Hand-over after the visit to the central purchasing office for state technical colleges

They want a small six-axis industrial arm that loads lathes and milling machines in training cells. Trainees get hurt and parts get scratched when people do it by hand. Counting our other customers, plan for 3,000 arms a year.

**Work**
- Payload 8 kg, gripper included. Its centre may lie 100 mm ahead of the tool face and 50 mm off its axis.
- Reach 727 mm, from the base's turning axis to the wrist centre.
- Returns to a point within ±0.05 mm.
- At least 350°/s on the first two axes, 450°/s on the next three, 900°/s at the tool.
- The base turns 150° each way, the wrist bends 120° each way.

**Fit**
- Existing pedestals: four M10 on a 160 mm square, foot no wider than 220 mm. Cables arrive from behind.
- Existing grippers: ISO 9409-1-31.5-4-M5.
- Existing controller cabinet: 200 V servo supply, 24 V for brakes.
- No link wider than 280 mm. The forearm passes a 150 mm hatch at any roll angle.
- Two people lift it onto the pedestal: 40 kg at most.
- At least 15 signal wires and two air lines at 0.5 MPa run inside the arm. Air comes out at the elbow or beyond, signals on the forearm.

**Conditions**
- Coolant, chips and hosing down: IP67. Room temperature up to 40 °C.
- ISO 10218-1. The first axis needs a mechanical stop that holds at full speed, load and reach.

**Tender points**
- Bids are scored on cost over ten years. College technicians must be able to change any motor or belt with hand tools, and restore the zero positions without measuring equipment.
- To win on price, the arm without its controller should cost us no more than about €5,500 to make.

Processes and suppliers are open.

The designer's answer:

**1. What the load asks of each joint**

The payload pulls 8 × 9.81 = 78 N. At the wrist its lever is √(180² + 50²) = 187 mm, which gives 15 N m. From the elbow it is about 0.53 m, or 42 N m. From the shoulder it is about 0.87 m, or 68 N m. The base carries no weight in its direction of turning, only inertia.

**2. Link lengths**

The shoulder sits 40 mm ahead of the base axis. The lower arm is 345 mm long, and the wrist centre lies 340 mm ahead of the elbow and 40 above it. Stretched, that is 40 + 345 + 342 = 727 mm. The last three axes meet in one point.

**3. Motors beside the joints, not on them**

A 600 W motor with brake and encoder is 158 mm long. Set on the shoulder axis behind its gear, it would end 256 mm from the middle plane, and the arm would break the 280 mm limit. So the lower arm is an H. Two motors lie across its middle box, and belts in the left cheek drive shoulder and elbow. The harness has the right cheek. Over its covers the arm is 243 mm wide.

The forearm has the same problem in small. Its 100 W motors are 80 mm long and lie across it between seats 81 mm apart. With covers it is 120 mm wide, and 133 across its widest diagonal. Driving the wrist by shafts from the elbow would fill the roll axis, which the cables need.

**4. Strain wave gears**

A planetary gear with 3 arc minutes of play would let the tool wander 807 × 0.00087 = 0.7 mm about the base axis. Strain wave units have almost no play, and bring their own crossed roller bearing. Base and roll units are hollow, the other four slim. All six are built to order.

Torque at the joint is motor torque × ratio × 0.72, held to the weakest of gear, motor and belt:

| Axis | Motor, overall ratio | Need | Continuous / peak |
|---|---|---|---|
| Base | 400 W, 85 | inertia | 76 / 216 N m |
| Shoulder | 600 W, 102 | 68 + links, est. 60 | 138 / 322 |
| Elbow | 400 W, 80 | 42 + links, est. 14 | 65 / 150 |
| Roll | 100 W, 81.6 | 15 + wrist, est. 1 | 18 / 44 |
| Bend | 100 W, 80 | 15 + wrist, est. 1 | 18 / 38 |
| Tool | 100 W, 44.8 | 78 × 0.05 = 4 | 10 / 22 |

About the base axis the payload has 8 × 0.907² = 6.6 kg m², and the links an estimated 3.3. So 216 N m reaches full speed in about 0.3 s. The shoulder's peak is set by its belt, not its gear.

Shoulder and elbow have a 55 × 72 × 9 ball bearing on a steel hub in the other cheek, and the bend axis a 50 × 65 × 7 one. The roll axis has none. Its gear bearing is ordered for 135 N m of tilt; the payload at rest gives 78 × 0.43 = 34, and the links add an estimated 9.

**5. Castings that hold water out**

Base, turret, lower arm, elbow, forearm and wrist are A356 with walls of about 5 mm, gravity die cast round sand cores. Cut from solid, the lower arm alone would start as a 200 × 462 × 130 mm block of 32 kg. Pressure die casting can't make the shoulder barrel, whose room is 114 mm wide behind a 104 mm mouth. At 3,000 a year the dies serve the cost aim.

The covers are open shells with 2.5 mm walls, so they are pressure die cast in A380. One forearm cover fits both sides. Nitrile gaskets 1 mm thick are squeezed to 0.8. Lip seals close the turning joints, and O-rings the gear faces and pilots.

**6. A wrist that clears its fork**

The bend gear fills one side of the wrist. Tool drive comes in from the other side through a steel trunnion and a pair of module 1 mitre gears. The fork is scooped back to 57 mm behind the wrist centre at mid-height, and further above and below, so that the nose can swing to 135°. Two screwed washers keep the trunnion's bearing in its aluminium tine, since heat loosens the press fit.

**7. Stops**

A 42CrMo4 tab stands in a deep pocket of the base. An S355 dog on the turret meets it just past 170°. The drive can push with 216 / 0.0865 = 2.5 kN; the dog's two legs, 12 × 8.5 mm and 29 long between their corner radii, yield from about 7 kN. In a crash they bend, absorb the energy, and the dog is replaced. Shoulder and elbow land on polyurethane pads, meant for a drive's push or a released arm, not a full-speed hit. Falling from upright, the arm could bring 130 × 1.83 = 240 J less friction; that is up to 30 J for each cm³ of the two pads it lands on, more than polyurethane takes. So the pads must get larger, or the arm must be propped before a brake is let off.

**8. Cables on the axes**

Fourteen leads and tubes rise through the base gear. Thirteen of them cross the shoulder and nine the elbow, inside the hollow hubs, and five go on through the roll gear. Each link holds them, so each free length twists for one joint only. The worst is the base: 170° over 0.48 m, or 354° a metre, which calls for loose fine-stranded cores without jackets. Acetal tubes keep them off the turning shafts. The user cable has 17 cores and ends on the forearm; two 4 mm air tubes end on the elbow.

**9. Service by a college technician**

Every motor sits on a slotted plate whose screws lie beside the belt. Only motor pulleys have flanges, so an endless belt slides on over the driven one. Wrist leads part at couplers in the right cheek. A 4 mm key or 6 mm pin sets five zeros, and a gauge on the tool pin the sixth. The brakes sit in the motors, so without its motor or belt the shoulder or elbow would fall. So two 6 mm steel pins come with the arm, to lock both joints at zero first; each then holds about 56 N m at 45 mm, or 1.2 kN. That is 34 MPa on the barrel's hole, where A356 yields near 180, and about 300 MPa of bending in the pin, which must be hardened. A joint whose drive has failed can't be driven to zero, so the arm must be propped or slung where it stopped before motor or belt is loosened. Roll, bend and tool have no pin, so their load comes off first.

**Making**
- Six main links: gravity die cast, heat treated, milled, painted.
- Covers: pressure die cast, sealing face milled or ground, drilled, painted.
- Motor plates, brackets, bottom and connector plates: laser cut, bent or tapped where needed.
- Hubs, trunnion, mitre shaft, tool flange, nose ring, hollow pulleys: machined from bar; bearing and seal seats ground.
- Stop tab and dog: sawn and milled from flat bar.
- Cable tubes and hub liners: injection moulded acetal.
- Gaskets: die cut.
- Bought: motors, gears, belts, other pulleys, mitre gears, bearings, seals, connectors, screws, locking pins, zero key.
- Gauge for the tool's zero: still to be designed.

**Assembly**
1. Fit the bearing, seals and pads to the turret, then the base gear. Set it on the base; add dog, pulley, motor, belt and tab.
2. Lower the arm over the turret. Push in the shoulder gear from the left and the hub from the right; add motor and belt.
3. Join forearm, roll gear and elbow on the bench. Set them between the cheeks; fit the elbow gear and hub.
4. Fit the roll motor, then the elbow motor.
5. Build the wrist into the fork; fit its two motors.
6. Thread the harness with bare contacts, then fit clamps, couplers and connector plate.
7. Set zeros, close the covers, test for leaks.

**Check against the brief**
- Payload 8 kg at the stated offset: not shown yet. At rest the shoulder is tightest, near 130 of 138 N m, of which 60 are estimated. The links' moment, and the motor's torque in its closed casting at 40 °C, must be worked out; if they don't fit, the links must get lighter or the drive larger. Motion needs a limit in the controller. If base and elbow accelerated at their peaks together, the roll bearing would see an estimated 145 N m against its 135 with the arm stretched. With the lower arm upright it would see more, and the base's peak alone might exceed the rating. So the controller works out this moment from pose and load, and cuts the acceleration before it passes 135. Load and links at rest take 34 + 9 = 43, which leaves 92 for motion, or about 2 g.
- Reach: met, 727 mm.
- Repeatability ±0.05 mm: to be tested.
- Speed: met, 350, 385, 520, 550, 550 and 1,000°/s, all within 7,500 motor rpm. With the bend axis at full speed the tool gives up about 1%, because its belt ends on that axis.
- Travel: met, base ±170°, bend ±135°. The nose clears the fork by only a few millimetres.
- Width: met, 243 mm. Hatch: met only with the signal socket capped, 133 of 150 mm at the worst roll angle. A plug in that socket may stand only about 30 mm high. Straight M16 plugs are longer, so a low angled one must be found or the socket laid flat.
- Pedestal, tool face and supply: met; the foot is about 195 mm wide, and the connector box reaches 145 mm behind the axis. That makes 242 mm front to back; the buyer must say whether the 220 mm hold that way too, and if so the box must be shortened. The encoders also need 5 V and serial lines from the cabinet, and its controller must keep the limits on the base's speed and the roll bearing's moment. All of this must be confirmed.
- Mass 40 kg: we aim at 32; the links add up to an estimated 35. To be weighed.
- Wires and air: met, 17 cores and two lines.
- IP67 and 40 °C: to be tested.
- ISO 10218-1: to be assessed together with the controller. First-axis stop: to be tested. Its dog is sized for 268 J. The drive could turn the base at 455°/s, but the stretched arm with its load 100 mm ahead would then bring 310 J, and the dog would bend further than planned. So the controller holds the base to the 350°/s asked for: 310 × (350 / 455)² = 183 J, to which the drive's push over 20 mm adds 50 and its rotors an estimated 30. That makes 263 J. The estimates may err by more than the 5 J left, so the links' inertia and the legs' strength must be worked out before the test, and the legs widened if they fall short.
- Service: motors and five zeros met, the sixth once its gauge is designed, with the two pins, key and gauge in the box and a manual that shows how to prop an arm with a dead drive. Belts met but for the base belt, where the need is missed: it encircles the harness, whose leads must be unpinned first. Encoder leads and air tubes unplug already; before release the other seven need couplers between connector plate and belt, and room for these in the base has to be worked out. The roll belt encircles five leads, but these unplug at the couplers. The base motor and belt are reached from below, so the arm must come off its pedestal for them.
- Cost €5,500: not costed; quotes are needed. Casting dies, moulded tubes, and one hub and one motor plate shared by shoulder and elbow serve it. Cost over ten years: open until the lives of gears, belts and harness are known.

Two more weak spots: the gears are built to order, and their maker must confirm their ratings. The base leads twist 354° a metre of the 360° that they should bear, so their life must be tested.

The model doesn't have the couplers for the other seven base leads yet. The two locking pins, the key and the gauge will come in the box and aren't drawn.

design.py (build123d, millimetres) builds the pieces and their assembly, and ends with product, the parts list, where each made piece names the folder of its shop programs. Its other words: bodies: what moves as one, the first standing still; joins: how the copies of a body hold; joints: a tree, each at 0 in the pose drawn; couples: gears, screws, belts and cables; cables: drawn only; order: each copy with the way it comes from, and how far; show: about six seconds of the product at work; stands: false if it is held, hung or bolted down; mounted: what a wall, door or bench holds; carries: the load of its use; yearly: how many are made in a year; spec: the ratings, loads, sizes and flows of such a product; drives: what moves each axis; tools: tool points with their payload; unit: two parts of one bought reducer or screw. Part 1 of 5:

FILE: design.py
"""Six-axis industrial arm: 8 kg payload, 727 mm reach. Axes S, L, U, R, B, T from the base out.

Each link is drawn in its own frame, x forward, y to the robot's left, z up, with the lower arm upright and the forearm level."""

import math
from bisect import bisect
from collections import namedtuple
from functools import cache
from itertools import accumulate

from build123d import *


# ---------------------------------------------------------------- axes

SHOULDER_X, SHOULDER_Z = 40, 330  # L axis from the foot's centre
ARM_LENGTH = 345  # L axis to U axis
ROLL_Z, FOREARM_LENGTH = 40, 340  # wrist centre from the U axis
FLANGE_X = 80  # flange face from the wrist centre
POSE = dict(S=-15, L=0, U=-50, R=0, B=-40, T=0)
RANGE = dict(S=(-170, 170), L=(-65, 145), U=(-70, 190), R=(-190, 190), B=(-135, 135), T=(-360, 360))
SPEED = dict(S=350, L=385, U=520, R=550, B=550, T=1000)  # the S drive could do 455, but its stop is sized for 350
PAYLOAD = 8

FRONT, BACK, LEFT, RIGHT, UP, DOWN = (Vector(v) for v in ((1, 0, 0), (-1, 0, 0), (0, 1, 0), (0, -1, 0), (0, 0, 1), (0, 0, -1)))
ON_FACE = (Align.CENTER, Align.CENTER, Align.MIN)
UNDER_FACE = (Align.CENTER, Align.CENTER, Align.MAX)

# ---------------------------------------------------------------- shared sizes

WALL, COVER_WALL = 5, 2.5  # gravity castings, die-cast covers
STOCK, COVER_STOCK = 1.5, 0.4  # left on cast faces that are machined
GASKET, SEATED = 1, 0.8  # sheet, and what the screws squeeze it to
PILOT_CORD, PILOT_CHAMFER = 1, 1.4  # an O-ring is squeezed in the chamfer under the flange of each gear, hub and trunnion
LEAD_IN = 0.5
EDGE_BREAK = 0.3  # cut edges are broken so much, by the chamfer mill or by tumbling; on made pieces it isn't drawn
FIT = 0.04  # play of a pilot in its bore, taken off the pilot
GRIP = 0.02  # interference of a bearing's outer ring: N7
SLIDE = 0.02  # play of a hub or trunnion in its bearing: g6, so that it goes in by hand and floats
PITCH = {2.5: 0.45, 3: 0.5, 4: 0.7, 5: 0.8, 6: 1, 8: 1.25, 10: 1.5}
CLEARANCE = {2.5: 2.9, 3: 3.4, 4: 4.5, 5: 5.5, 6: 6.6, 8: 9}
COUNTERBORE = {3: 6, 6: 11}  # DIN 74 K; in the tool flange a wider one would run into the tool threads
HEAD = {2.5: (4.5, 2), 3: (5.5, 2.5), 4: (7, 3), 5: (8.5, 4), 6: (10, 5), 8: (13, 6), 10: (16, 8)}  # ISO 4762: head, key
WASHER = {3: (3.2, 7, 0.5), 4: (4.3, 9, 0.8), 5: (5.3, 10, 1), 10: (10.5, 20, 2)}  # ISO 7089

# ---------------------------------------------------------------- drives

# Strain wave units, built to the robot maker's order. In L, U, B and T the flange is itself the circular spline, with a catalogue spline's section, and the body only clads the cup.
# Ratios keep each input under its limit in grease: 4,800, 5,600 and 7,300 rpm for sizes 32, 25 and 17. Ratings lie between those of the neighbouring catalogue ratios
# (L, U, R and B with the high-torque teeth); B and T give up a tenth and more for their short cups.
# z runs from the output face into the unit. Screw rings are (circle, count, thread); the dowel is (diameter, circle, angle).
Gear = namedtuple("Gear", "size ratio rated peak body length flange flange_z flange_t flange_ring output spigot output_ring dowel shaft bore reach grams")
GEAR = dict(
    S=Gear(32, 50, 76, 216, 115, 57.5, 147, 14, 11, (132, 12, 5), 97, 58, (72, 12, 5), (4, 72, 180), 50, 34, 17.5, (2760, 410, 680, 13, 1.6)),
    L=Gear(32, 72, 138, 360, 90, 60.5, 108, 50, 10.5, (99, 12, 4), 72, 32, (44, 12, 6), (4, 55, 180), 14, 0, 6.5, (845, 480, 250, 25, 1.2)),
    U=Gear(25, 64, 65, 150, 72, 54.5, 90, 44, 10.5, (81, 12, 4), 58, 28, (44, 8, 5), (4, 44, 180), 14, 0, 6.5, (570, 260, 170, 12, 1)),
    R=Gear(17, 50, 21, 44, 60, 40, 82, 4.5, 12.5, (76, 12, 3), 63, 33, (41, 8, 3), (3, 41, 180), 30, 20, 13, (530, 195, 155, 25, 0.5)),
    B=Gear(17, 50, 18, 38, 50, 29.5, 64, 22, 7.5, (57, 8, 3), 40, 18, (27, 8, 3), (3, 27, 180), 8, 0, 5, (195, 89, 41, 4, 0.3)),
    T=Gear(17, 40, 11, 22, 50, 29.5, 64, 22, 7.5, (57, 8, 3), 40, 20, (31, 8, 3), (3, 31, 0), 8, 0, 31, (225, 100, 53, 4.5, 0.3)))
R_ROLLER, R_TILT = 4.5, 135  # its rollers; the tilting moment that it is rated for, N m
SPIGOT, DOWEL_OUT = 3, 3  # how far pilot and dowel stand out of an output face
OUTPUT_SCREW = dict(S=16, L=25, U=16, R=14, B=10, T=14)  # lengths; inside the robot they are class 12.9
FLANGE_SCREW = dict(S=16, L=14, U=14, R=20, B=12, T=35)
SUNK = dict(S=5, L=4.5, U=4.5)  # the flange screws turn over the rim of the base, or lie under the belt
OUTPUT_THREAD = dict(S=8, L=12.5, U=10, R=9, B=6, T=6.5)  # depths
O_RING = dict(S=(85, 2), L=(62, 2), U=(51, 1.5), R=(46, 1.5), B=(34, 1.5), T=(36, 1))  # in the output face: bore, cord
GEAR_SEAL, SEAL_SHOULDER = dict(L=(90, 110, 8), U=(72, 90, 8)), 3  # shuts the mouth of the barrel, and runs on the body of the unit
# two bearings carry each input shaft, so that no belt pulls on the teeth: one in the flexspline's hub, one in the housing's back
INPUT_BEARING = dict(S=(50, 65, 7), L=(17, 30, 7), U=(17, 30, 7), R=(30, 37, 4), B=(10, 19, 5), T=(8, 16, 4))
BACK_BEARING = dict(S=(40, 50, 6), L=(17, 30, 7), U=(17, 30, 7), R=(25, 32, 4), B=(10, 19, 5), T=(8, 16, 5))
EFFICIENCY = 0.72
T_NOSE = (24, 18)  # bearing nose behind the T unit: diameter, length
INPUT_RING = dict(S=(42, 6, 3), R=(25, 4, 2.5))  # holds the pulley on a hollow input shaft
TUBE_RING = dict(S=(58, 4, 3), R=(39, 4, 3))  # holds the cable tube on a hollow unit
TUBE = dict(S=(32.5, 28.5, 88), R=(19.4, 17.2, 66), hub=(45.6, 42, 37))  # outside and bore at the flange, length under it
TUBE_FLANGE, TUBE_DRAFT = 2.5, 0.55
BOND_AT, BOND_THREAD = (-30, 33), 5.8  # M4 in the back of the S unit, which earths the turret; two more hold the harness

# Round-tooth belts, HTD 5M and 3M, and their pulleys. groove, depth, flank, tip: the standard's groove. pull: what the belt may carry, in N.
Profile = namedtuple("Profile", "pitch width back land tooth groove depth flank tip hub hub_l flange_t face gap pull")
HTD5 = Profile(5, 9, 1.2, 0.57, 2.06, 3.2, 2.16, 6, 0.48, 26, 6.5, 1, 10.5, 3.5, 230)
HTD3 = Profile(3, 6, 0.8, 0.38, 1.17, 1.9, 1.28, 15, 0.28, 16, 5, 0.75, 7, 2.5, 70)
Belt = namedtuple("Belt", "profile teeth motor driven")
BELT = dict(S=Belt(HTD5, 63, 24, 40), L=Belt(HTD5, 79, 24, 34), U=Belt(HTD5, 91, 24, 30),
            R=Belt(HTD3, 62, 25, 40), B=Belt(HTD3, 135, 25, 40), T=Belt(HTD3, 99, 25, 28))
HOLLOW_PULLEY = dict(S=(12, 1.5, 3.5), R=(8, 1, 2.5))  # width of the teeth, how far they lap the shaft, length of the collar

# A pulley sits on a DIN 6885 key, and a screw in the shaft's end clamps its seat against the shoulder. key: width, length, depth in the shaft and in the hub.
ShaftEnd = namedtuple("ShaftEnd", "journal shoulder seat key washer screw")
SHAFT_END = {14: ShaftEnd(17, HTD5.gap, 14, (5, 12, 3, 2.3), (5.3, 20, 2), (5, 12)), 8: ShaftEnd(10, HTD3.gap, 10.5, (2, 8, 1.2, 1), (3.2, 12, 1), (3, 8))}
DRAW = 0.5  # the shaft is so much shorter than the seat
FLAT, SET_SCREW = 0.5, 3  # in the wrist, the mitre gears and the T pulley have set screws on flats

# wall: round the stator; shield: in front of it; overhang: the room for the coils at each end of the stack.
Motor = namedtuple("Motor", "watts rated peak square frame brake encoder pilot pilot_h circle thread shaft plug wall shield overhang grams")
MOTOR_400 = Motor(400, 1.27, 4.46, 60, 66, 34, 26, 50, 3, 70, 4, 14, 13, 3.5, 8, 5, (290, 560, 330, 560, 90, 10))
MOTOR_600 = Motor(600, 1.91, 6.69, 60, 92, 40, 26, 50, 3, 70, 4, 14, 13, 3.5, 8, 5, (365, 850, 460, 680, 90, 10))
MOTOR_100 = Motor(100, 0.32, 1.11, 40, 40, 18, 22, 30, 2, 46, 3, 8, 10, 2, 5, 3.5, (100, 105, 66, 165, 40, 6))
MOTOR = dict(S=MOTOR_400, L=MOTOR_600, U=MOTOR_400, R=MOTOR_100, B=MOTOR_100, T=MOTOR_100)
MITRE_MODULE, MITRE_TEETH, MITRE_FACE, MITRE_HUB, MITRE_BACK = 1, 20, 4.5, 16, 20


def pitch_radius(profile, teeth):
    return profile.pitch * teeth / (2 * math.pi)


def centres(axis):
    """Distance between the pulleys that the belt's length gives."""
    belt = BELT[axis]
    step = pitch_radius(belt.profile, belt.driven) - pitch_radius(belt.profile, belt.motor)
    runs = belt.profile.pitch * (belt.teeth - (belt.motor + belt.driven) / 2)
    return (runs + math.sqrt(runs ** 2 - 8 * step ** 2)) / 4


def belt_height(profile):
    """Middle of the belt above the motor's flange face."""
    return profile.gap + profile.hub_l + profile.flange_t + profile.face / 2


def plane(origin, out):
    """The face at origin that looks along out."""
    return Plane(origin, x_dir=LEFT if abs(out.X) > 0.5 else FRONT, z_dir=out)


def ring(centre, out, circle, count, start=None, steps=None):
    """Points of a screw ring; it straddles the face's x axis unless start gives the first angle."""
    turns = [math.radians((180 / count if start is None else start) + 360 * k / (steps or count)) for k in range(count)]
    return [plane(centre, out).from_local_coords((circle / 2 * math.cos(a), circle / 2 * math.sin(a))) for a in turns]



# S has the stop that ISO 10218-1 asks of the first axis, sized for full speed, load and reach. L and U are limited by the controller; their pads catch a drive's push or an arm whose brake is let off.
STOP_OVER = 1.5  # the pads of L and U touch so many degrees past each limit
L_STOPS, U_STOPS = ((RANGE[axis][0] - STOP_OVER, RANGE[axis][1] + STOP_OVER) for axis in "LU")
STOP_PAD, ELBOW_PAD, PAD_PLATE = (25, 12), (14, 24, 10), 2  # polyurethane on a steel plate: round for L, oblong for U; the last size is the height
PAD_THREAD, STOP_DRAFT = 9.5, 1.5
PAD_BOSS = [(0.5, 0, 0), (5.5, 28, 4)]  # seat and root of a front pad's boss: wider than the pad, back, up; it flares over the end of the thread
ZERO_KEY, ZERO_PIN = 4, 6  # at zero a key drops into two slots (S, R, B; T by a gauge on the tool pin), or a pin goes through the right cheek into the barrel (L, U)
ZERO_HOLE = dict(L=Vector(-26, 0, 37), U=Vector(-26, 0, -37))  # from the axis

# ---------------------------------------------------------------- base

FOOT, FOOT_T, FOOT_CORNER = 194, 20, 15
ANCHOR_SQUARE, ANCHOR_HOLE, ANCHOR_BOLT, SCALLOP = 160, 12, 35, 18
RELIEF_W, RELIEF_H, RELIEF_D = 94, 8, 180  # between the four pads
BASE_TOP, BASE_TOP_R, BASE_LOW_R = 199.5, 80, 110
FACET_X, FACET_Y = (93, 81.5), (95, 88)  # flats on the cone, at the foot and at the top
BOX_X, BOX_HALF, BOX_TOP, BOX_EDGE = -145, 64, 188, 18  # connector box
DECK_LOW, DECK_Z, DECK_SEAT, DECK_RECESS, SKIRT_BORE = 181, 191, 122, 142, 150
HATCH_D, HATCH_HALF, HATCH_X = 146, 35, -122  # opening in the underside
WINDOW_W, WINDOW_H, PANEL_Z, PANEL_RIM = 98, 132, 100, 11  # opening behind the connector plate
BOTTOM_T, PANEL_T = 4, 4
ANCHORS = [Vector(x, y, FOOT_T) for x in (-ANCHOR_SQUARE / 2, ANCHOR_SQUARE / 2) for y in (-ANCHOR_SQUARE / 2, ANCHOR_SQUARE / 2)]
LOCATORS = [Vector(ANCHOR_SQUARE / 2 + 6, y, 0) for y in (-58, 58)]
BOTTOM_SCREWS = (ring((0, 0, RELIEF_H), UP, HATCH_D + 14, 10, start=-135, steps=12)
                 + [Vector(x, side * y, RELIEF_H) for x, y in ((-80, HATCH_HALF + 5.5), (-112, HATCH_HALF + 5.5), (HATCH_X - 7, 19)) for side in (-1, 1)])
PANEL_COLUMN, PANEL_ROW = (WINDOW_W + PANEL_RIM - 1) / 2, WINDOW_H / 2 + 6.5  # screws on all four edges, no two more than 43 apart
PANEL_SCREWS = ([Vector(BOX_X, y * PANEL_COLUMN, PANEL_Z + z * (WINDOW_H / 2 - 2)) for y in (-1, 1) for z in (-1, -1 / 3, 1 / 3, 1)]
                + [Vector(BOX_X, y * PANEL_COLUMN / 3, PANEL_Z + z * PANEL_ROW) for y in (-1, 1) for z in (-1, 1)])
BASE_PLUGS = [Vector(77, 26, 186), Vector(79, 26, 169)]  # grease for the gap in front of the S seal; port for the leak test
GREASE_WAY, GREASE_OUTLET = 4.2, Vector(53, BASE_PLUGS[0].Y, DECK_Z)
STOP_TAB_X, STOP_TAB_LOW, STOP_TAB_TOP, STOP_TAB_W, STOP_TAB_FOOT = 81, 176, 222, 14, 30  # inner face of the tongue; widths of tongue and foot
STOP_TAB_SEAT, STOP_TAB_T, STOP_TAB_GRIP = 66, 25, 18.5  # its foot is let deep into the base, whose pocket takes the blow
STOP_TAB_SCREWS = [Vector(STOP_TAB_SEAT, y, 184) for y in (-7.5, 7.5)]
BASE_EARTH = Vector(-130, 41, 156)  # boss behind the connector plate
S_POSTS = [Vector(x, y * side, DECK_LOW) for x, y in ((0, 54), (-38, 38)) for side in (-1, 1)]
PLATE_T, SMALL_PLATE_T = 3, 2
S_POST, S_PLATE_T = 22, 6  # stout aluminium posts and plate lead the motor's heat into the deck
S_MOTOR = Vector(-centres("S"), 0, DECK_LOW - S_POST - S_PLATE_T)

# ---------------------------------------------------------------- turret

TURRET_LOW, TURRET_TOP = 200.5, 366
S_SEAT = DECK_Z + GEAR["S"].flange_z + GEAR["S"].flange_t
# height, back, front, half width, fullness
TURRET_ROWS = [(TURRET_LOW - STOCK, -80, 80, 80, 2), (222, -80, 80, 80, 2), (237, -79, 79, 79, 2), (247, -78, 78, 74, 2), (255, -77, 77, 65, 2.1), (266, -76, 76, 58, 2.2),
               (284, -70, 74, 56, 2.5), (302, -57, 73, 55, 2.8), (322, -43, 72, 54, 3), (344, -26, 71, 52, 3), (TURRET_TOP, -4, 68, 48, 3)]
BARREL_Y, SHOULDER_R, ELBOW_R = 76.5, 63, 54
SHOULDER = Vector(SHOULDER_X, 0, SHOULDER_Z)
WEB_T, WEB_STOCK = dict(S=10, L=10, U=7, R=8, B=5), 1  # under the output screws
HEAD_SEAT = dict(S=12, L=20, U=12, R=10, B=7.5)  # spot faces for their heads or washers; at L they merge into one seat for the clamp ring
CLAMP_RING = (24, 54.5, 4)  # steel, under the heads of the L output screws
TURRET_PAD_X, TURRET_PAD = -96, (255, 289, 42, 4)  # bottom, top, half width, fullness
TURRET_COVER_H = 11
# A steel dog hangs on the turret's back, outside the stop tab's track; its nose meets the tongue a degree past each limit. Its two legs stay elastic to 8 kN, three times the drive's push.
# In a crash they lean over at 12 to 17 kN, and take 268 J in 20 mm; the stretched arm at full speed brings 263 J with its drive. The dog is then changed
DOG_X, DOG_T, DOG_W, DOG_LOW = -94, 12, 60, 191  # its seat, thickness, width and lower edge
DOG_RAIL, DOG_LEG, DOG_HEAD = 10.5, (8.5, 36), 16  # from below: the rail, the width and length of a leg, the head
DOG_POST, DOG_NOSE, DOG_NOSE_Z = 20, 12, 209  # the nose is a cube on a post that stands on the rail
DOG_TOP = DOG_LOW + DOG_RAIL + DOG_LEG[1] + DOG_HEAD
DOG_SCREWS = [Vector(DOG_X, y, DOG_TOP - DOG_HEAD / 2) for y in (-21, 21)]
# Leaning back, the cross box lands on two pads on the turret; leaning forward, two pads on the cross box land on the turret's drum
REAR_CONTACT, REAR_PAD_Y, SHELF_HALF = Vector(-67, 0, 100), 17, 32  # on the lower arm
DRUM_R, DRUM_Z, DRUM_ANGLE = 78.6, 237, 35
SHELF_OUT = FRONT.rotate(Axis.Y, L_STOPS[0])
SHELF = SHOULDER + REAR_CONTACT.rotate(Axis.Y, L_STOPS[0]) - SHELF_OUT * STOP_PAD[1]
REAR_PADS = [(SHELF + (LEFT * side - SHELF_OUT * math.tan(math.radians(STOP_DRAFT))) * REAR_PAD_Y, (SHELF_OUT + LEFT * side * math.tan(math.radians(STOP_DRAFT))).normalized()) for side in (1, -1)]
FRONT_PADS = [((UP * DRUM_Z + out * (DRUM_R + STOP_PAD[1]) - SHOULDER).rotate(Axis.Y, -L_STOPS[1]), -out.rotate(Axis.Y, -L_STOPS[1]))
              for out in (FRONT.rotate(Axis.Z, side * DRUM_ANGLE) for side in (1, -1))]  # seat, and the way it looks

# far side of L and U: thin-section bearing and lip seal on a hollow hub
HUB_PILOT, HUB_BORE, HUB_FLANGE, HUB_FLANGE_T, HUB_L, HUB_RING = 57, 46, 80, 4, 31, (68, 6, 4)
JACK_ANGLE = 30  # two threads draw the hub out of its pilot, and otherwise hold its liner
SUPPORT_BEARING, SUPPORT_SEAL, SUPPORT_SHOULDER = (55, 72, 9), (55, 72, 8), 67
SUPPORT_DEPTH = SUPPORT_SEAL[2] + 0.5 + SUPPORT_BEARING[2]

# ---------------------------------------------------------------- lower arm

CHEEK_IN, CHEEK_SEAT, CHEEK_OUT, CHEEK_EDGE = 78, 88, 100, 6
CHEEK_FRONT_R, CHEEK_BACK_R = 950, 1900  # hollow front edge, full back edge
ARM_COVER_H, ARM_COVER_EDGE = (15, 20), 20  # height at shoulder and elbow, width of the rounded edge
ARM_RIM, ARM_SCREW_IN = 6, 4.5
ARM_SCREW_PLACES = (0.03, 0.115, 0.2, 0.29, 0.39, 0.465, 0.545, 0.635, 0.735, 0.835, 0.895, 0.955)  # along the outline
# the two gaps of the H: x, height of the cross box's edge there, radius of the corner
UPPER_GAP = [(-72, 196, 26), (-65, 214, 26), (-58, 223, 26), (-46, 225.5, 26), (1, 227, 26), (6, 224.5, 26), (10, 216, 27), (16, 200, 29), (23, 180, 32), (32, 152, 36), (46, 128, 38), (66, 120, 38)]
LOWER_GAP = [(-74, 86.5, 16), (-57, 85.5, 16), (-44, 85, 16), (1, 83.5, 16), (6, 85.5, 16), (10, 95, 17), (13, 119, 18), (22, 135, 20), (37, 159, 22), (52, 175, 24), (68, 182, 24)]
WINDOW_HALF, WINDOW_WAIST = 84, 296  # the upper gap widens below the elbow hubs
BOX_ROOM = [(-57, 91), (-3, 91), (7, 103), (8, 121), (17, 134), (21, 146), (17.5, 178), (7, 207), (-4, 219.5), (-57, 220)]
ELBOW = Vector(0, 0, ARM_LENGTH)
ARM_MOTOR_X, ARM_CHANNEL = -24, (-43, 24)  # the back and front of the cored way to each hub, over 5 clear of the belts
L_MOTOR = Vector(ARM_MOTOR_X, CHEEK_SEAT, math.sqrt(centres("L") ** 2 - ARM_MOTOR_X ** 2))
U_MOTOR = Vector(ARM_MOTOR_X, CHEEK_SEAT, ARM_LENGTH - math.sqrt(centres("U") ** 2 - ARM_MOTOR_X ** 2))
PLATE_SLOTS = [(39, 24), (39, -14), (-25, -37)]
SLOT_TRAVEL = 4
TOOLING_HOLES, TOOLING_D = [Vector(13, CHEEK_SEAT - 6, z) for z in (135, 175)], 6.6  # hold the casting on the mill, their heads under the plates' seat
L_PLATE_SCREWS = [L_MOTOR + Vector(x, 0, z) for x, z in PLATE_SLOTS]
U_PLATE_SCREWS = [U_MOTOR + Vector(x, 0, -z) for x, z in PLATE_SLOTS]
Hat = namedtuple("Hat", "width height span strip t foot m")  # a strip bent to a hat; foot: from a screw to the strip's end
CLAMP, BRACKET = Hat(28, 15, 46, 12, 1, 5.5, 4), Hat(80, 60, 2 * S_POSTS[1].Y, 42, 1.5, 7, 5)  # hold the harness in the arm, the elbow and the base
TURRET_BRACKET = Hat(72, 24, 92, 30, 1, 5.5, 4)  # holds it on the back of the S unit
CLAMPS = [Vector(-6, -CHEEK_SEAT - 7, z) for z in (76, 234)]
# Between the two clamps the forearm's leads part at couplers, which snap into the shelf of a rack: motor power in front of the harness, signals behind it
Coupler = namedtuple("Coupler", "ways pitch volts wide thick latch length")  # plug and socket together
COUPLER = dict(Power=Coupler(8, 3, 600, 13, 7, 3.5, 25), Encoder=Coupler(12, 2, 250, 14, 5, 2.5, 20), User=Coupler(10, 2, 250, 12, 5, 2.5, 20))
COUPLER_X, COUPLER_OUT, EAR_OUT = dict(Power=(5, 19), Encoder=(-25,), User=(-46, -35.5)), 14, 1.5  # their places along the shelf and out from the cheek; how far their ears stand out
RACK_Z, RACK_FOOT, RACK_OUT, RACK_T = 162, 20, 25.5, 1  # its face; the widths of foot and shelf
RACK_ENDS, RACK_NOTCH = (-53, 30), (-11, 17)  # the notch: middle, width
RACK_SCREWS = [Vector(x, -CHEEK_SEAT, RACK_Z - RACK_FOOT + 5.5) for x in (RACK_ENDS[0] + 4.5, RACK_ENDS[1] - 4.5)]
# A lug on the right cheek carries a pad on each side; two ribs on the elbow meet them
LUG, LUG_W = Vector(0, -70.5, ARM_LENGTH - 69), 16  # middle of the pads
RIB_T, RIB_END = 11, 75.5

# ---------------------------------------------------------------- elbow

ELBOW_BACK, ELBOW_FRONT, NECK_R = -58, 92, 46
# x, bottom, top, half width, fullness
ELBOW_ROWS = [(ELBOW_BACK - STOCK, -38, 91, 58, 4.6), (ELBOW_BACK + 8, -39, 92, 59, 4.6), (-20, -43, 93, 60, 4.6), (14, -44, 93, 60, 4.6), (40, -41, 91, 58, 3.6), (60, -36, 89, 54, 2.8),
              (75, -28, 87.5, 50, 2.3), (85, -15, 86.5, 47.5, 2.05), (ELBOW_FRONT + STOCK, ROLL_Z - NECK_R, ROLL_Z + NECK_R, NECK_R, 2)]
ELBOW_COVER_H, ELBOW_COVER_EDGE = 22, 15
R_DECK, R_DECK_T, R_RECESS, R_RELIEF = 86, 8, 84, 39  # the relief is milled where the R pulley runs near the deck
R_POST, R_PLATE_T = 16, 4  # aluminium, as at S
R_POSTS = [Vector(R_DECK - R_DECK_T, y, ROLL_Z + z) for y in (-26, 26) for z in (-14, 14)]
R_MOTOR = Vector(R_DECK - R_DECK_T - R_POST - R_PLATE_T, 0, ROLL_Z - centres("R"))
EYES = [Vector(2, y, 84) for y in (-43, 43)]
AIR_OUTLETS = [Vector(56, y, 78) for y in (-31, 31)]
ELBOW_PLUG = Vector(-40, 0, 87)
ELBOW_MOUNTS = [Vector(-40, y, 88) for y in (-37, 37)] + [Vector(45, 0, 89.5), Vector(65, 0, 87.5)]  # M4 for a load on the elbow
BAR, BAR_SCREWS = (102, 14, 3), [Vector(ELBOW_BACK, y, 46) for y in (-45, 45)]  # across the elbow's opening, for the harness clamp
ELBOW_CLAMP = BAR_SCREWS[0] + LEFT * CLAMP.span / 2 + BACK * BAR[2]

# ---------------------------------------------------------------- forearm and wrist

FOREARM_BACK, TINE_R, TINE_AHEAD = ELBOW_FRONT + 1 - FOREARM_LENGTH, 39, 5  # the round end lies ahead of the B axis, which leaves land for screws and gasket
R_SEAT = R_DECK + GEAR["R"].flange_z + GEAR["R"].flange_t - FOREARM_LENGTH
# x, half width before the sides are flattened, half height, fullness
FOREARM_ROWS = [(FOREARM_BACK - STOCK, NECK_R, NECK_R, 2), (-237, 46.5, 45.5, 2.1), (-223, 50, 43.5, 3), (-206, 56, 42, 5), (-184, 59, 41.5, 8), (-110, 59, 40.5, 8), (-10, 59, 39.7, 8), (TINE_AHEAD + TINE_R, 59, 39.7, 8)]
TINE_IN, TINE_SEAT, TINE_OUT = 35, 40.5, 48
FORK_GAP = [(0, -57), (8, -60), (16, -68), (24, -81), (32, -97), (40, -117), (46, -134)]  # height, and how far back the scoop reaches there
FOREARM_COVER_X, FOREARM_COVER_R, FOREARM_COVER_H, FOREARM_COVER_EDGE, FOREARM_COVER_TAPER = -180, 38.5, 11, 12, 16
FOREARM_SCREWS = [(x, z * side) for x, z in ((31, 22), (-20, 34), (-76, 34), (-131, 34), (-194, 31)) for side in (-1, 1)]
B_MOTOR, T_MOTOR = Vector(-centres("B"), TINE_SEAT, 0), Vector(-centres("T"), -TINE_SEAT, 0)
SMALL_SLOTS = [(x, z) for x in (-11, 11) for z in (-26, 26)]
USER_PAD, USER_PLATE, USER_PLATE_T, USER_SCREW_SQUARE, USER_HOLE = Vector(-174, 0, 40), 44, 2, 33, 24
USER_SCREWS = ring(USER_PAD, UP, USER_SCREW_SQUARE * math.sqrt(2), 4)

WRIST_R, WRIST_Y, WRIST_FRONT, NOSE_D, NOSE_FRONT = 38, 34, 39, 68, 74
WRIST_ROWS = [(6, 32, 35, 3.5), (19, 33, 35, 3), (31, 33.3, 34, 2.2), (WRIST_FRONT + STOCK, 33.3, 33.5, 2)]
WRIST_PLUGS = [Vector(26, 0, 34), Vector(9, 0, 36)]  # grease inlet and outlet of the mitre gears
WRIST_ZERO_Z = 36.5  # floor of the slots on barrel and right tine
TRUNNION_PILOT, TRUNNION_RING, TRUNNION_Y, TRUNNION_IN = 35, (42, 6, 3), 31.5, 21  # its face lies in a counterbore of the wrist body
WRIST_BEARING, TRUNNION_SEAL, FLANGE_SEAL, MITRE_BEARING, MITRE_SEAL = (50, 65, 7), (50, 58, 4), (40, 47, 4), (8, 16, 5), (8, 14, 4)
WRIST_BEARING_Y = TINE_OUT - WRIST_BEARING[2] - 0.2  # the shoulders of bearing and seal
WRIST_SEAL_Y = WRIST_BEARING_Y - TRUNNION_SEAL[2] - 0.2
KEEPER_R, KEEPER_ANGLE = 36.2, 40  # two washers, one on each side of the T belt, lap the bearing's outer ring and keep it in the warm tine
KEEPERS = [RIGHT * TINE_OUT + (BACK * KEEPER_R).rotate(Axis.Y, side * KEEPER_ANGLE) for side in (1, -1)]
TRUNNION_RECESS, TRUNNION_FLOOR, SHIM = 30, 42, (8.1, 10.5, 1)
WAVE_WASHER = (12.8, 15.6, 0.2, 0.9)  # bore, outside, sheet, and the height to which it is pressed from 1.6 free
MITRE_SHAFT = (8, 56.5)  # its ends, from the wrist centre
# ISO 9409-1-31.5-4-M5 tool flange
FLANGE_PILOT, FLANGE_BORE, FLANGE_RING, FLANGE_PIN = 40, 20, (31.5, 4, 5), 5
T_OUTPUT_X = WRIST_FRONT + GEAR["T"].length
OUTPUT_Y = dict(L=CHEEK_SEAT - GEAR["L"].flange_z, U=CHEEK_SEAT - GEAR["U"].flange_z, B=TINE_SEAT - GEAR["B"].flange_z)


# ---------------------------------------------------------------- flowing bodies

def section(x, y0, y1, z0, z1, n, slope):
    """Outline across X at x. n: 2 an ellipse, 6 nearly square. Both halves lean in from the parting by slope."""
    y, half, mid, edges, spans = (y0 + y1) / 2, (y1 - y0) / 2, (z0 + z1) / 2, [], 20
    for high in (z1 - mid, z0 - mid):
        lean = min(slope * abs(high), 0.6 * half)
        turns = [k * math.pi / 400 for k in range(401)]
        rise = [abs(math.sin(t)) ** (2 / n) if 0 < k < 400 else 0 for k, t in enumerate(turns)]
        fine = [Vector(x, y + (half - lean * r) * math.copysign(abs(math.cos(t)) ** (2 / n), math.cos(t)), mid + high * r) for t, r in zip(turns, rise)]
        run = [0, *accumulate((b - a).length for a, b in zip(fine, fine[1:]))]
        spots = [(bisect(run, s := run[-1] * k / spans) - 1, s) for k in range(1, spans)]
        points = [fine[0], *(fine[i] + (fine[i + 1] - fine[i]) * ((s - run[i]) / (run[i + 1] - run[i])) for i, s in spots), fine[-1]]
        ways = [Vector(0, -lean, way * high).normalized() * (run[-1] / spans) for way in (1, -1)]
        edges.append(Edge.make_spline(points, ways, parameters=list(range(spans + 1)), scale=False))
    return Wire(edges)


def even(rows, count, sizes):
    """Rows at even steps, on curves that pass through the given ones and never overshoot them; the first sizes columns are lengths."""
    steps = [math.hypot(b[0] - a[0], max(abs(v - u) for u, v in zip(a[1:sizes], b[1:sizes]))) for a, b in zip(rows, rows[1:])]
    rates = [[(v - u) / h for u, v in zip(a, b)] for a, b, h in zip(rows, rows[1:], steps)]
    slopes = [rates[0], *([2 * p * q / (p + q) if p * q > 0 else 0 for p, q in zip(a, b)] for a, b in zip(rates, rates[1:])), rates[-1]]
    out = []
    for i in range(count):
        s, k = i * sum(steps) / (count - 1), 0
        while k < len(steps) - 1 and s > steps[k]:
            s, k = s - steps[k], k + 1
        t, h = s / steps[k], steps[k]
        out.append([(1 + 2 * t) * (1 - t) ** 2 * a + t * (1 - t) ** 2 * h * p + t * t * (3 - 2 * t) * b + t * t * (t - 1) * h * q for a, b, p, q in zip(rows[k], rows[k + 1], slopes[k], slopes[k + 1])])
    return out


def flowing(rows, at=Plane.XY, wall=0, count=20, draft=1):
    """A smooth solid along X of at through rows (x, y0, y1, half height, n), parted at its middle height; with wall, the room inside it."""
    rows = [(x, y0, y1, -half, half, n) for x, y0, y1, half, n in rows]
    if wall:
        near = [(rows[max(k - 1, 0)], rows[min(k + 1, len(rows) - 1)]) for k in range(len(rows))]
        rows = [(r[0], *(r[i] + wall * math.hypot(1, (b[i] - a[i]) / (b[0] - a[0])) * (1 if i % 2 else -1) for i in range(1, 5)), r[5]) for r, (a, b) in zip(rows, near)]
    return Solid.make_loft([at * section(*row, math.tan(math.radians(draft))) for row in even(rows, count, 5)])


def turned(points):
    """A solid of revolution about z through (radius, z) points."""
    with BuildPart() as part:
        with BuildSketch(Plane.XZ):
            Polygon(*points, align=None)
        revolve(axis=Axis.Z)
    return part.part


def rod(start, out, d, length):
    return Solid.make_cylinder(d / 2, length, plane(start, out))


def rounded_polygon(points, radii):
    """A face through the points, each corner rounded by its radius."""
    face = Face(Wire.make_polygon(points))
    for point, radius in zip(points, radii):
        if radius:
            face = face.fillet_2d(radius, [face.vertices().sort_by_distance(point)[0]])
    return face


# ---------------------------------------------------------------- machined features
# Each cuts the piece that is being built, and notes its sizes in CUTS for the machinist. out points from the metal to the tool.

CUTS = []


def faced(name, centre, out, w, h, over=STOCK):
    """A face that is milled right across."""
    CUTS.append(dict(kind="face", name=name, points=[Vector(centre)], out=out, w=w, h=h, over=over))
    with Locations(plane(centre, out)):
        Box(w, h, over + 1, align=ON_FACE, mode=Mode.SUBTRACT)


def pocketed(name, points, out, w, h, over, corner=5):
    """Flat seats with round corners."""
    CUTS.append(dict(kind="pocket", name=name, points=[Vector(p) for p in points], out=out, w=w, h=h, over=over, corner=corner))
    with BuildSketch(*[plane(p, out) for p in points], mode=Mode.PRIVATE) as seats:
        RectangleRounded(w, h, corner)
    extrude(seats.sketch, over, dir=out, mode=Mode.SUBTRACT)


def spotted(name, points, out, d, over, cored=0, deep=False):
    """Round flat seats; all within d is cut away to over above them."""
    CUTS.append(dict(kind="spot", name=name, points=[Vector(p) for p in points], out=out, d=d, over=over, cored=cored, deep=deep))
    with Locations(*[plane(p, out) for p in points]):
        Cylinder(d / 2, over, align=ON_FACE, mode=Mode.SUBTRACT)


def bored(name, mouth, out, d, depth, cored, lead=LEAD_IN):
    """An H7 seat with a lead-in."""
    CUTS.append(dict(kind="bore", name=name, points=[Vector(mouth)], out=out, d=d, depth=depth, cored=cored, lead=lead))
    lip = [(d / 2, -lead), (d / 2 + lead, 0)] if lead else [(d / 2, 0)]
    with Locations(plane(mouth, out)):
        add(turned([(0, 0), (0, -depth), (d / 2, -depth), *lip]), mode=Mode.SUBTRACT)


def drill_shape(d, depth):
    return [(0, -depth - d / 2 * math.tan(math.radians(20))), (d / 2, -depth)]


def drilled(name, points, out, d, depth, ream=False):
    """Holes that are d across down to depth."""
    CUTS.append(dict(kind="ream" if ream else "drill", name=name, points=[Vector(p) for p in points], out=out, d=d, depth=depth))
    core = round(d - 0.2, 1)
    floor = [*drill_shape(core, depth + 1), (core / 2, -depth), (d / 2, -depth)] if ream else drill_shape(d, depth)
    with Locations(*[plane(p, out) for p in points]):
        add(turned([(0, 0), *floor, (d / 2, 0)]), mode=Mode.SUBTRACT)


def tapped(name, points, out, m, depth, pitch=None):
    """Threads down to depth; the drill goes two pitches further."""
    pitch = pitch or PITCH[m]
    core = round(m - pitch, 1)
    CUTS.append(dict(kind="tap", name=name, points=[Vector(p) for p in points], out=out, d=m, depth=depth, pitch=pitch, core=core))
    with Locations(*[plane(p, out) for p in points]):
        add(turned([(0, 0), *drill_shape(core, depth + 2 * pitch), (core / 2, -depth), (m / 2, -depth), (m / 2, 0)]), mode=Mode.SUBTRACT)


def slotted(name, start, end, out, over):
    """A slot for the zero key; start and end lie on its floor."""
    start, end = Vector(start), Vector(end)
    CUTS.append(dict(kind="slot", name=name, points=[start, end], out=out, d=ZERO_KEY, over=over))
    with BuildSketch(Plane((start + end) / 2, x_dir=end - start, z_dir=out), mode=Mode.PRIVATE) as slot:
        SlotCenterToCenter((end - start).length, ZERO_KEY)
    extrude(slot.sketch, over, dir=out, mode=Mode.SUBTRACT)


def dowel_place(axis, face, out):
    """The dowel that clocks an output face, between two screws."""
    _, circle, angle = GEAR[axis].dowel
    return ring(face, out, circle, 1, start=angle)


def output_screws(axis, face, out):
    return ring(face, out, *GEAR[axis].output_ring[:2])


def output_seat(axis, face, out):
    """Pilot bore, screw holes and dowel hole for a gear's output."""
    gear, thick = GEAR[axis], WEB_T[axis]
    bored(f"{axis} output pilot", face, out, gear.spigot, thick + WEB_STOCK + 0.5, gear.spigot - 2 * STOCK)
    spotted(f"{axis} screw head seats", output_screws(axis, face - out * thick, out), -out, HEAD_SEAT[axis], WEB_STOCK + 1, deep=True)
    drilled(f"{axis} output screw holes", output_screws(axis, face, out), out, CLEARANCE[gear.output_ring[2]], thick + WEB_STOCK + 0.5)
    drilled(f"{axis} dowel hole", dowel_place(axis, face, out), out, gear.dowel[0], DOWEL_OUT + 0.5, ream=True)


def gear_mouth(axis):
    """The left end of a barrel as cored."""
    return GEAR_SEAL[axis][1] - 2 * SEAL_SHOULDER


def barrel_seats(axis, centre):
    """At the left end of a barrel the gear's seal; at the right one seal, bearing, and the hole for the zero pin."""
    mouth = centre + RIGHT * BARREL_Y
    bored("gear seal seat", centre + LEFT * BARREL_Y, LEFT, GEAR_SEAL[axis][1], GEAR_SEAL[axis][2] + 0.3, gear_mouth(axis))
    bored("bearing and seal seat", mouth, RIGHT, SUPPORT_BEARING[1] - GRIP, SUPPORT_DEPTH, SUPPORT_SHOULDER)
    drilled("zero pin hole", [mouth + ZERO_HOLE[axis]], RIGHT, ZERO_PIN, 6, ream=True)


def pad_threads(pads):
    for seat, out in pads:
        tapped("stop pad thread", [seat], out, 5, PAD_THREAD)


# ---------------------------------------------------------------- covers and gaskets
# A cover is drawn on its seam, z outward. Its outline(inset) is a wire; its screws sit in notches of the edge.

Cover = namedtuple("Cover", "outline screws m seat height edge slope")


def arm_outline(inset):
    """A cheek from the side: two hubs, joined by a hollow arc in front and a full one behind."""
    low, high = Vector(0, 0), Vector(0, ARM_LENGTH)
    touch = []
    for radius, way in ((CHEEK_FRONT_R, 1), (CHEEK_BACK_R, -1)):
        a, b = radius + way * SHOULDER_R, radius + way * ELBOW_R
        y = (a * a - b * b + ARM_LENGTH ** 2) / (2 * ARM_LENGTH)
        centre = Vector(math.sqrt(a * a - y * y), y)
        ends = [hub + (centre - hub).normalized() * way * (r - inset) for hub, r in ((low, SHOULDER_R), (high, ELBOW_R))]
        touch.append((ends[0], centre + ((ends[0] + ends[1]) / 2 - centre).normalized() * (radius + way * inset), ends[1]))
    front, back = touch
    return Wire([Edge.make_three_point_arc(*front), Edge.make_three_point_arc(front[2], high + Vector(0, ELBOW_R - inset), back[2]),
                 Edge.make_three_point_arc(*back[::-1]), Edge.make_three_point_arc(back[0], low - Vector(0, SHOULDER_R - inset), front[0])])


def forearm_outline(inset):
    r = FOREARM_COVER_R - inset
    back = FOREARM_COVER_X + max(inset - COVER_WALL, 0) * FOREARM_COVER_TAPER / FOREARM_COVER_EDGE
    return Wire([Edge.make_three_point_arc((TINE_AHEAD, -r), (TINE_AHEAD + r, 0), (TINE_AHEAD, r)), Edge.make_line((TINE_AHEAD, r), (back, r)),
                 Edge.make_three_point_arc((back, r), (back - r, 0), (back, -r)), Edge.make_line((back, -r), (TINE_AHEAD, -r))])


def pad_outline(bottom, top, half, n):
    """Outlines of a cover at the back of the turret or elbow: x across, y down."""
    def outline(inset):
        quarters = []
        for k in range(48):
            c, s = math.cos(k * math.pi / 24), math.sin(k * math.pi / 24)
            r = (abs(c) ** n + abs(s) ** n) ** (-1 / n)
            quarters.append(((half - 0.5 - inset) * r * c, -(top + bottom) / 2 + ((top - bottom) / 2 - 0.5 - inset) * r * s))
        return Wire([Edge.make_spline(quarters, periodic=True, parameters=list(range(49)))])
    return outline


def along(outline, inset, places):
    return [(p.X, p.Y) for p in (outline(inset).position_at(u) for u in places)]


TURRET_OUTLINE, ELBOW_OUTLINE = pad_outline(*TURRET_PAD), pad_outline(*ELBOW_ROWS[0][1:])
COVER = {
    "arm": Cover(arm_outline, along(arm_outline, ARM_SCREW_IN, ARM_SCREW_PLACES), 4, 4, ARM_COVER_H[0], ARM_COVER_EDGE, (ARM_COVER_H[1] - ARM_COVER_H[0]) / ARM_LENGTH),
    "forearm": Cover(forearm_outline, FOREARM_SCREWS, 3, 3, FOREARM_COVER_H, FOREARM_COVER_EDGE, 0),
    "turret": Cover(TURRET_OUTLINE, along(TURRET_OUTLINE, 5, (0.1, 0.4, 0.6, 0.9)), 4, 4, TURRET_COVER_H, 10, 0),
    "elbow": Cover(ELBOW_OUTLINE, along(ELBOW_OUTLINE, 5, (0, 0.14, 0.36, 0.5, 0.64, 0.86)), 4, 4, ELBOW_COVER_H, ELBOW_COVER_EDGE, 0)}


def boss_radius(cover):
    return HEAD[cover.m][0] / 2 + 0.5 + COVER_WALL


def outward(cover, point):
    """Direction from a screw to the nearest edge, in degrees."""
    edge = cover.outline(0).distance_to_with_closest_points(Vector(point))[1]
    return math.degrees(math.atan2(edge.Y - point[1], edge.X - point[0]))


def dome(cover, wall):
    """The cover's outside, or with wall its inside: a rounded edge up to a flat crown."""
    wires = [Pos(0, 0, -2) * cover.outline(wall - 0.1)]
    for angle in (0, 14, 28, 42, 55, 67, 78, 87):
        rise, inset = math.sin(math.radians(angle)), wall + (cover.edge - wall) * (1 - math.cos(math.radians(angle))) + angle / 90
        wires.append(Pos(0, 0, rise * (cover.height - wall)) * Rot(math.degrees(math.atan(cover.slope * rise)), 0, 0) * cover.outline(inset))
    return Solid.make_loft(wires)


@cache
def cover_skin(name):
    cover = COVER[name]
    with BuildPart() as skin:
        add(dome(cover, 0))
        split(bisect_by=Plane.XY.offset(-COVER_STOCK))
        with BuildSketch(Plane.XY.offset(cover.seat)):  # notches for the screw heads
            for point in cover.screws:
                with Locations(Pos(*point) * Rot(0, 0, outward(cover, point)) * Pos(5, 0)):
                    SlotCenterToCenter(10, HEAD[cover.m][0] + 1)
        extrude(amount=cover.height + 6, taper=-2, mode=Mode.SUBTRACT)
    return skin.part


@cache
def cover_room(name):
    cover = COVER[name]
    with BuildPart() as room:
        add(dome(cover, COVER_WALL))
        with BuildSketch(Plane.XY.offset(-3)):  # bosses behind the notches
            for point in cover.screws:
                with Locations(Pos(*point) * Rot(0, 0, outward(cover, point)) * Pos(5, 0)):
                    SlotCenterToCenter(10, 2 * boss_radius(cover) - 0.6)
        extrude(amount=cover.height + 12, taper=-2, mode=Mode.SUBTRACT)
    return room.part


def cover_piece(name, hand=1):
    """hand = -1 gives the mirrored cover."""
    cover = COVER[name]
    with BuildPart() as part:
        add(cover_skin(name))
        add(cover_room(name), mode=Mode.SUBTRACT)
        if hand < 0:
            mirror(about=Plane.XZ, mode=Mode.REPLACE)
        box = part.part.bounding_box()
        faced("sealing face", (box.center().X, box.center().Y, 0), DOWN, box.size.X + 4, box.size.Y + 4, COVER_STOCK)
        drilled("screw holes", [(x, hand * y, 0) for x, y in cover.screws], DOWN, CLEARANCE[cover.m], cover.seat + 0.5)
    return part.part


def make_right_arm_cover():
    return cover_piece("arm")


def make_left_arm_cover():
    return cover_piece("arm", hand=-1)


def make_forearm_cover():
    return cover_piece("forearm")


def make_turret_cover():
    return cover_piece("turret")


def make_elbow_cover():
    return cover_piece("elbow")


def opening(name, rim):
    """The opening under a cover: inside its rim and round its screw bosses."""
    cover = COVER[name]
    with BuildSketch() as sketch:
        add(Face(cover.outline(rim)))
        with Locations(*cover.screws):
            Circle(cover.m + 2, mode=Mode.SUBTRACT)
    return sketch.sketch


def cover_gasket(name):
    """The screws pass through it and hold it in place."""
    cover = COVER[name]
    with BuildPart() as gasket:
        with BuildSketch():
            add(Face(cover.outline(0.1)))
            add(opening(name, 4.5), mode=Mode.SUBTRACT)
            with Locations(*cover.screws):
                Circle(CLEARANCE[cover.m] / 2, mode=Mode.SUBTRACT)
        extrude(amount=GASKET)
    return gasket.part


def make_arm_gasket():
    return cover_gasket("arm")


def make_forearm_gasket():
    return cover_gasket("forearm")


def make_turret_gasket():
    return cover_gasket("turret")


def make_elbow_gasket():
    return cover_gasket("elbow")


def seam_points(name, face, hand=1):
    return [face.from_local_coords((x, hand * y)) for x, y in COVER[name].screws]


ARM_SEAMS = {side: plane((0, side * CHEEK_OUT, 0), LEFT * side) for side in (1, -1)}
FOREARM_SEAMS = {side: plane((0, side * TINE_OUT, 0), LEFT * side) for side in (1, -1)}
TURRET_SEAM, ELBOW_SEAM = plane((TURRET_PAD_X, 0, 0), BACK), plane((ELBOW_BACK, 0, 0), BACK)


# ---------------------------------------------------------------- base
# Each casting has a skin (its outside as cast), a room (what the sand core leaves), and its machining.

def creases(part, where):
    """The sharp edges of part whose middle where accepts."""
    sides = {}
    for face in part.faces():
        for edge in face.edges():
            sides.setdefault(edge, []).append(face)
    return [edge for edge, faces in sides.items() if len(faces) == 2 and where(middle := edge @ 0.5) and faces[0].normal_at(middle).get_angle(faces[1].normal_at(middle)) > 12]

def base_body(inset, low, top):
    """The cone with its facets and scallops, and the connector box behind it."""
    def between(sizes, z):
        return sizes[0] + (sizes[1] - sizes[0]) * (z - FOOT_T) / (BASE_TOP - FOOT_T) - inset

    with BuildPart() as box:
        with BuildSketch(Plane.XY.offset(low)):
            Rectangle(10 - BOX_X, 2 * (BOX_HALF + 3 - inset), align=(Align.MAX, Align.CENTER))
        extrude(amount=min(BOX_TOP - inset, top) - low, taper=1.5)
        fillet(box.edges().group_by(Axis.Z)[-1].filter_by(Axis.X), BOX_EDGE - inset)
    with BuildPart() as body:
        with Locations((0, 0, low)):
            Cone(*(between((BASE_LOW_R, BASE_TOP_R), z) for z in (low, top)), top - low, rotation=(0, 0, 180), align=ON_FACE)
        for out, sizes in ((FRONT, FACET_X), (LEFT, FACET_Y), (RIGHT, FACET_Y)):
            lean = (sizes[0] - sizes[1]) / (BASE_TOP - FOOT_T)
            split(bisect_by=Plane(out * between(sizes, 0), z_dir=out + UP * lean), keep=Keep.BOTTOM)
        if not inset:
            fillet(body.edges().filter_by(GeomType.HYPERBOLA), 25)
        with Locations(*[Pos(p.X, p.Y, low) * Rot(0, 0, math.degrees(math.atan2(p.Y, p.X))) for p in ANCHORS]):
            Cone(SCALLOP + inset, SCALLOP + inset + 4, 170, align=ON_FACE, mode=Mode.SUBTRACT)
        add(box.part)
    return body.part


def hatch_outline(grow):
    with BuildSketch() as sketch:
        Circle(HATCH_D / 2 + grow)
        with Locations(((HATCH_X - grow) / 2, 0)):
            RectangleRounded(grow - HATCH_X, 2 * min(HATCH_HALF + grow, RELIEF_W / 2 - 0.5), 8)
        fillet(sketch.vertices().filter_by(lambda v: abs(math.hypot(v.X, v.Y) - HATCH_D / 2 - grow) < 0.01 and v.X < 0), 8)
    return sketch.sketch


@cache
def base_skin():
    with BuildPart() as skin:
        with BuildSketch(Plane.XY.offset(-STOCK)):
            RectangleRounded(FOOT + 1, FOOT + 1, FOOT_CORNER)
        extrude(amount=FOOT_T + STOCK, taper=2)
        fillet(skin.edges().group_by(Axis.Z)[-1], 1.5)
        add(base_body(0, FOOT_T - 3, BASE_TOP + STOCK))
        with BuildSketch(Plane.XY.offset(-STOCK)):  # under the connector box
            Rectangle(10 - BOX_X, 2 * (BOX_HALF + 4), align=(Align.MAX, Align.CENTER))
        extrude(amount=FOOT_T + STOCK - 1, taper=1.5)
        with BuildSketch(Plane.XY.offset(DECK_Z + STOCK)) as recess:  # the rim stays thick behind the stop tab
            Circle(DECK_RECESS / 2)
            with Locations((DECK_SEAT / 2 - STOCK, 0)):
                Rectangle(20, STOP_TAB_FOOT + 20, align=(Align.MIN, Align.CENTER), mode=Mode.SUBTRACT)
            fillet(recess.vertices(), 2)
        extrude(amount=10, taper=-3, mode=Mode.SUBTRACT)
        split(bisect_by=Plane.YZ.offset(BOX_X - STOCK))
    return skin.part


@cache
def base_room():
    with BuildPart() as room:
        add(base_body(WALL, FOOT_T, DECK_LOW - WEB_STOCK))
        with Locations((BOX_X - 20 + PANEL_RIM, 0, 0)):  # the frame that takes the connector plate
            Box(40, FOOT, 2 * BASE_TOP, mode=Mode.SUBTRACT)
        with BuildSketch(plane((BOX_X + PANEL_RIM + 2, 0, PANEL_Z), BACK)):
            RectangleRounded(WINDOW_W, WINDOW_H, 8)
        extrude(amount=PANEL_RIM + 14)
        extrude(hatch_outline(0), FOOT_T + 2)
        with BuildSketch(Plane.XY.offset(-STOCK - 1)):  # between the pads
            Rectangle(2 * FOOT, RELIEF_W - 2 * STOCK)
            Rectangle(RELIEF_W - 2 * STOCK, FOOT + 20)
            Circle(RELIEF_D / 2 - STOCK)
        extrude(amount=RELIEF_H + 1)
        add(rod(BASE_PLUGS[1] + FRONT * 5, BACK, 12, 17), mode=Mode.SUBTRACT)
        with BuildSketch(Plane.XZ):  # backs the stop tab's seat
            Polygon((STOP_TAB_SEAT - 19, DECK_LOW + 1), (STOP_TAB_SEAT - 16, STOP_TAB_LOW + 1), (STOP_TAB_SEAT - 4, STOP_TAB_LOW - 8), (BASE_TOP_R + 5, STOP_TAB_LOW - 11), (BASE_TOP_R + 5, DECK_LOW + 1), align=None)
        extrude(amount=STOP_TAB_FOOT / 2 + 8, both=True, mode=Mode.SUBTRACT)
        with BuildSketch(plane(BASE_EARTH + BACK * STOCK + LEFT * 10, FRONT)):
            SlotCenterToCenter(20, 11)
        extrude(amount=13, mode=Mode.SUBTRACT)
        add(rod((0, 0, DECK_LOW - 2), UP, GEAR["S"].spigot - 2 * STOCK, 24))
    return room.part


def make_base():
    with BuildPart() as base:
        add(base_skin())
        add(base_room(), mode=Mode.SUBTRACT)
        faced("pads", (-30, 0, 0), DOWN, FOOT + 70, FOOT + 6)
        pocketed("relief, lengthwise", [(-30, 0, RELIEF_H)], DOWN, FOOT + 90, RELIEF_W, RELIEF_H, corner=10)
        pocketed("relief, across", [(0, 0, RELIEF_H)], DOWN, RELIEF_W, FOOT + 30, RELIEF_H, corner=10)
        spotted("bottom plate seat", [(0, 0, RELIEF_H)], DOWN, RELIEF_D, RELIEF_H, cored=HATCH_D - 4)
        tapped("bottom plate threads", BOTTOM_SCREWS, DOWN, 4, 8.5)
        drilled("locating holes", LOCATORS, DOWN, 6, 10, ream=True)
        faced("rim", (0, 0, BASE_TOP), UP, 2 * BASE_TOP_R + 8, 2 * BASE_TOP_R + 8)
        spotted("deck", [(0, 0, DECK_Z)], UP, DECK_SEAT, BASE_TOP - DECK_Z, cored=GEAR["S"].spigot - 4)
        output_seat("S", Vector(0, 0, DECK_Z), UP)
        spotted("motor post seats", S_POSTS, DOWN, 19, WEB_STOCK + 1, deep=True)
        tapped("motor post threads", [p + UP * (DECK_Z - DECK_LOW) for p in S_POSTS], UP, 5, DECK_Z - DECK_LOW + 3)
        drilled("anchor holes", [p + DOWN * p.Z for p in ANCHORS], DOWN, ANCHOR_HOLE, FOOT_T + 0.5)
        faced("connector face", (BOX_X, 0, BASE_TOP / 2), BACK, 2 * BOX_HALF + 16, BASE_TOP + 10)
        tapped("connector plate threads", PANEL_SCREWS, BACK, 4, 7.5)
        spotted("earth seat", [BASE_EARTH], BACK, 13, STOCK + 1)
        tapped("earth thread", [BASE_EARTH], BACK, 4, 8)
        slotted("zero slot", (0, BASE_TOP_R + 4, BASE_TOP - 2), (0, BASE_TOP_R - 2, BASE_TOP - 2), UP, 2)
        pocketed("stop tab seat", [(STOP_TAB_SEAT, 0, STOP_TAB_LOW + 13)], FRONT, STOP_TAB_FOOT + 0.1, 33, 19, corner=3.5)
        tapped("stop tab threads", STOP_TAB_SCREWS, FRONT, 6, 13)
        spotted("plug seats", BASE_PLUGS, FRONT, 10, 8)
        tapped("plug threads", BASE_PLUGS, FRONT, 5, 7)
        drilled("grease way and test port", BASE_PLUGS, FRONT, GREASE_WAY, BASE_PLUGS[0].X - GREASE_OUTLET.X + 2)
        drilled("grease outlet", [GREASE_OUTLET], UP, 3, DECK_Z - BASE_PLUGS[0].Z)
    return base.part


# ---------------------------------------------------------------- turret

UPRIGHT = Plane((0, 0, 0), x_dir=UP, z_dir=LEFT)


def barrel(centre, radius):
    """A joint's barrel, with draft toward both ends."""
    end = BARREL_Y + STOCK
    return plane(centre, LEFT) * turned([(0, -end), (radius - 1, -end), (radius + 0.6, 0), (radius - 1, end), (0, end)])


def gear_pocket(axis, centre, radius):
    """The room round a gear's body, with a raised seat for its output and a hole through the web."""
    gear, seat, end = GEAR[axis], OUTPUT_Y[axis] + STOCK, BARREL_Y + STOCK + 1
    hole, pad, mouth = gear.spigot / 2 - STOCK, gear.output / 2 + 1, gear_mouth(axis) / 2
    floor = seat - 3
    wide = [(pad, seat), (pad + seat - floor, floor), (radius - 3, floor), (radius, floor + 3), (radius, end - 17), (mouth, end - 13.5)]
    return plane(centre, LEFT) * turned([(0, seat - 16), (hole, seat - 16), (hole, seat), *wide, (mouth, end), (0, end)])


@cache
def turret_skin():
    bottom, (_, top, half, _), n = DOG_TOP - DOG_HEAD - 2, TURRET_PAD, 6  # one pad carries the stop dog and the cover
    with BuildPart() as skin:
        add(flowing(TURRET_ROWS, UPRIGHT, count=24))
        add(barrel(SHOULDER, SHOULDER_R))
        fillet(creases(skin.part, lambda p: p.Z > S_SEAT and 5 < abs(p.Y) < BARREL_Y - 5), 8)
        add(flowing([(TURRET_PAD_X - STOCK, bottom, top, half, n), (-55, bottom - 1, top + 1, half + 4, n), (-15, bottom, top + 2, half + 7, n)], Plane.XZ, count=4))
        rear, front = (SHELF + SHELF_OUT.cross(LEFT) * reach for reach in (STOP_PAD[0] / 2 + 1, -STOP_PAD[0] / 2 - 8))
        with BuildSketch(Plane.XZ):  # the shelf for the stop pads
            Polygon((rear.X, rear.Z), (rear.X + 2, top - 8), (front.X, top - 8), (front.X, front.Z), align=None)
        extrude(amount=SHELF_HALF, both=True, taper=STOP_DRAFT)
    return skin.part


@cache
def turret_room():
    web, end, gear = OUTPUT_Y["L"] - WEB_T["L"] - WEB_STOCK, BARREL_Y - SUPPORT_DEPTH - 3, GEAR["S"]
    with BuildPart() as room:
        add(flowing(TURRET_ROWS[1:-1], UPRIGHT, WALL, count=18))
        split(bisect_by=Plane.XY.offset(S_SEAT + 16))
        add(rod(SHOULDER + LEFT * web, LEFT, 2 * SHOULDER_R - 3, 60), mode=Mode.SUBTRACT)
        add(rod(SHOULDER + RIGHT * end, LEFT, 2 * (SHOULDER_R - WALL - 0.5), end + web))
        add(rod(SHOULDER + RIGHT * 50, RIGHT, SUPPORT_SHOULDER, BARREL_Y + STOCK - 49))
        add(gear_pocket("L", SHOULDER, SHOULDER_R - WALL - 1))
        add(turned([(0, TURRET_LOW - 3), (SKIRT_BORE / 2 - STOCK, TURRET_LOW - 3), (SKIRT_BORE / 2 - STOCK, S_SEAT - STOCK), (gear.body / 2 - STOCK, S_SEAT - STOCK),
                    (gear.body / 2 - STOCK, S_SEAT + 9), (gear.body / 2 + 1.5, S_SEAT + 10), (gear.body / 2 + 1.5, S_SEAT + 18), (0, S_SEAT + 18)]))
        extrude(TURRET_SEAM.offset(STOCK + 1) * opening("turret", WALL + 0.5), 46, dir=FRONT)
    return room.part
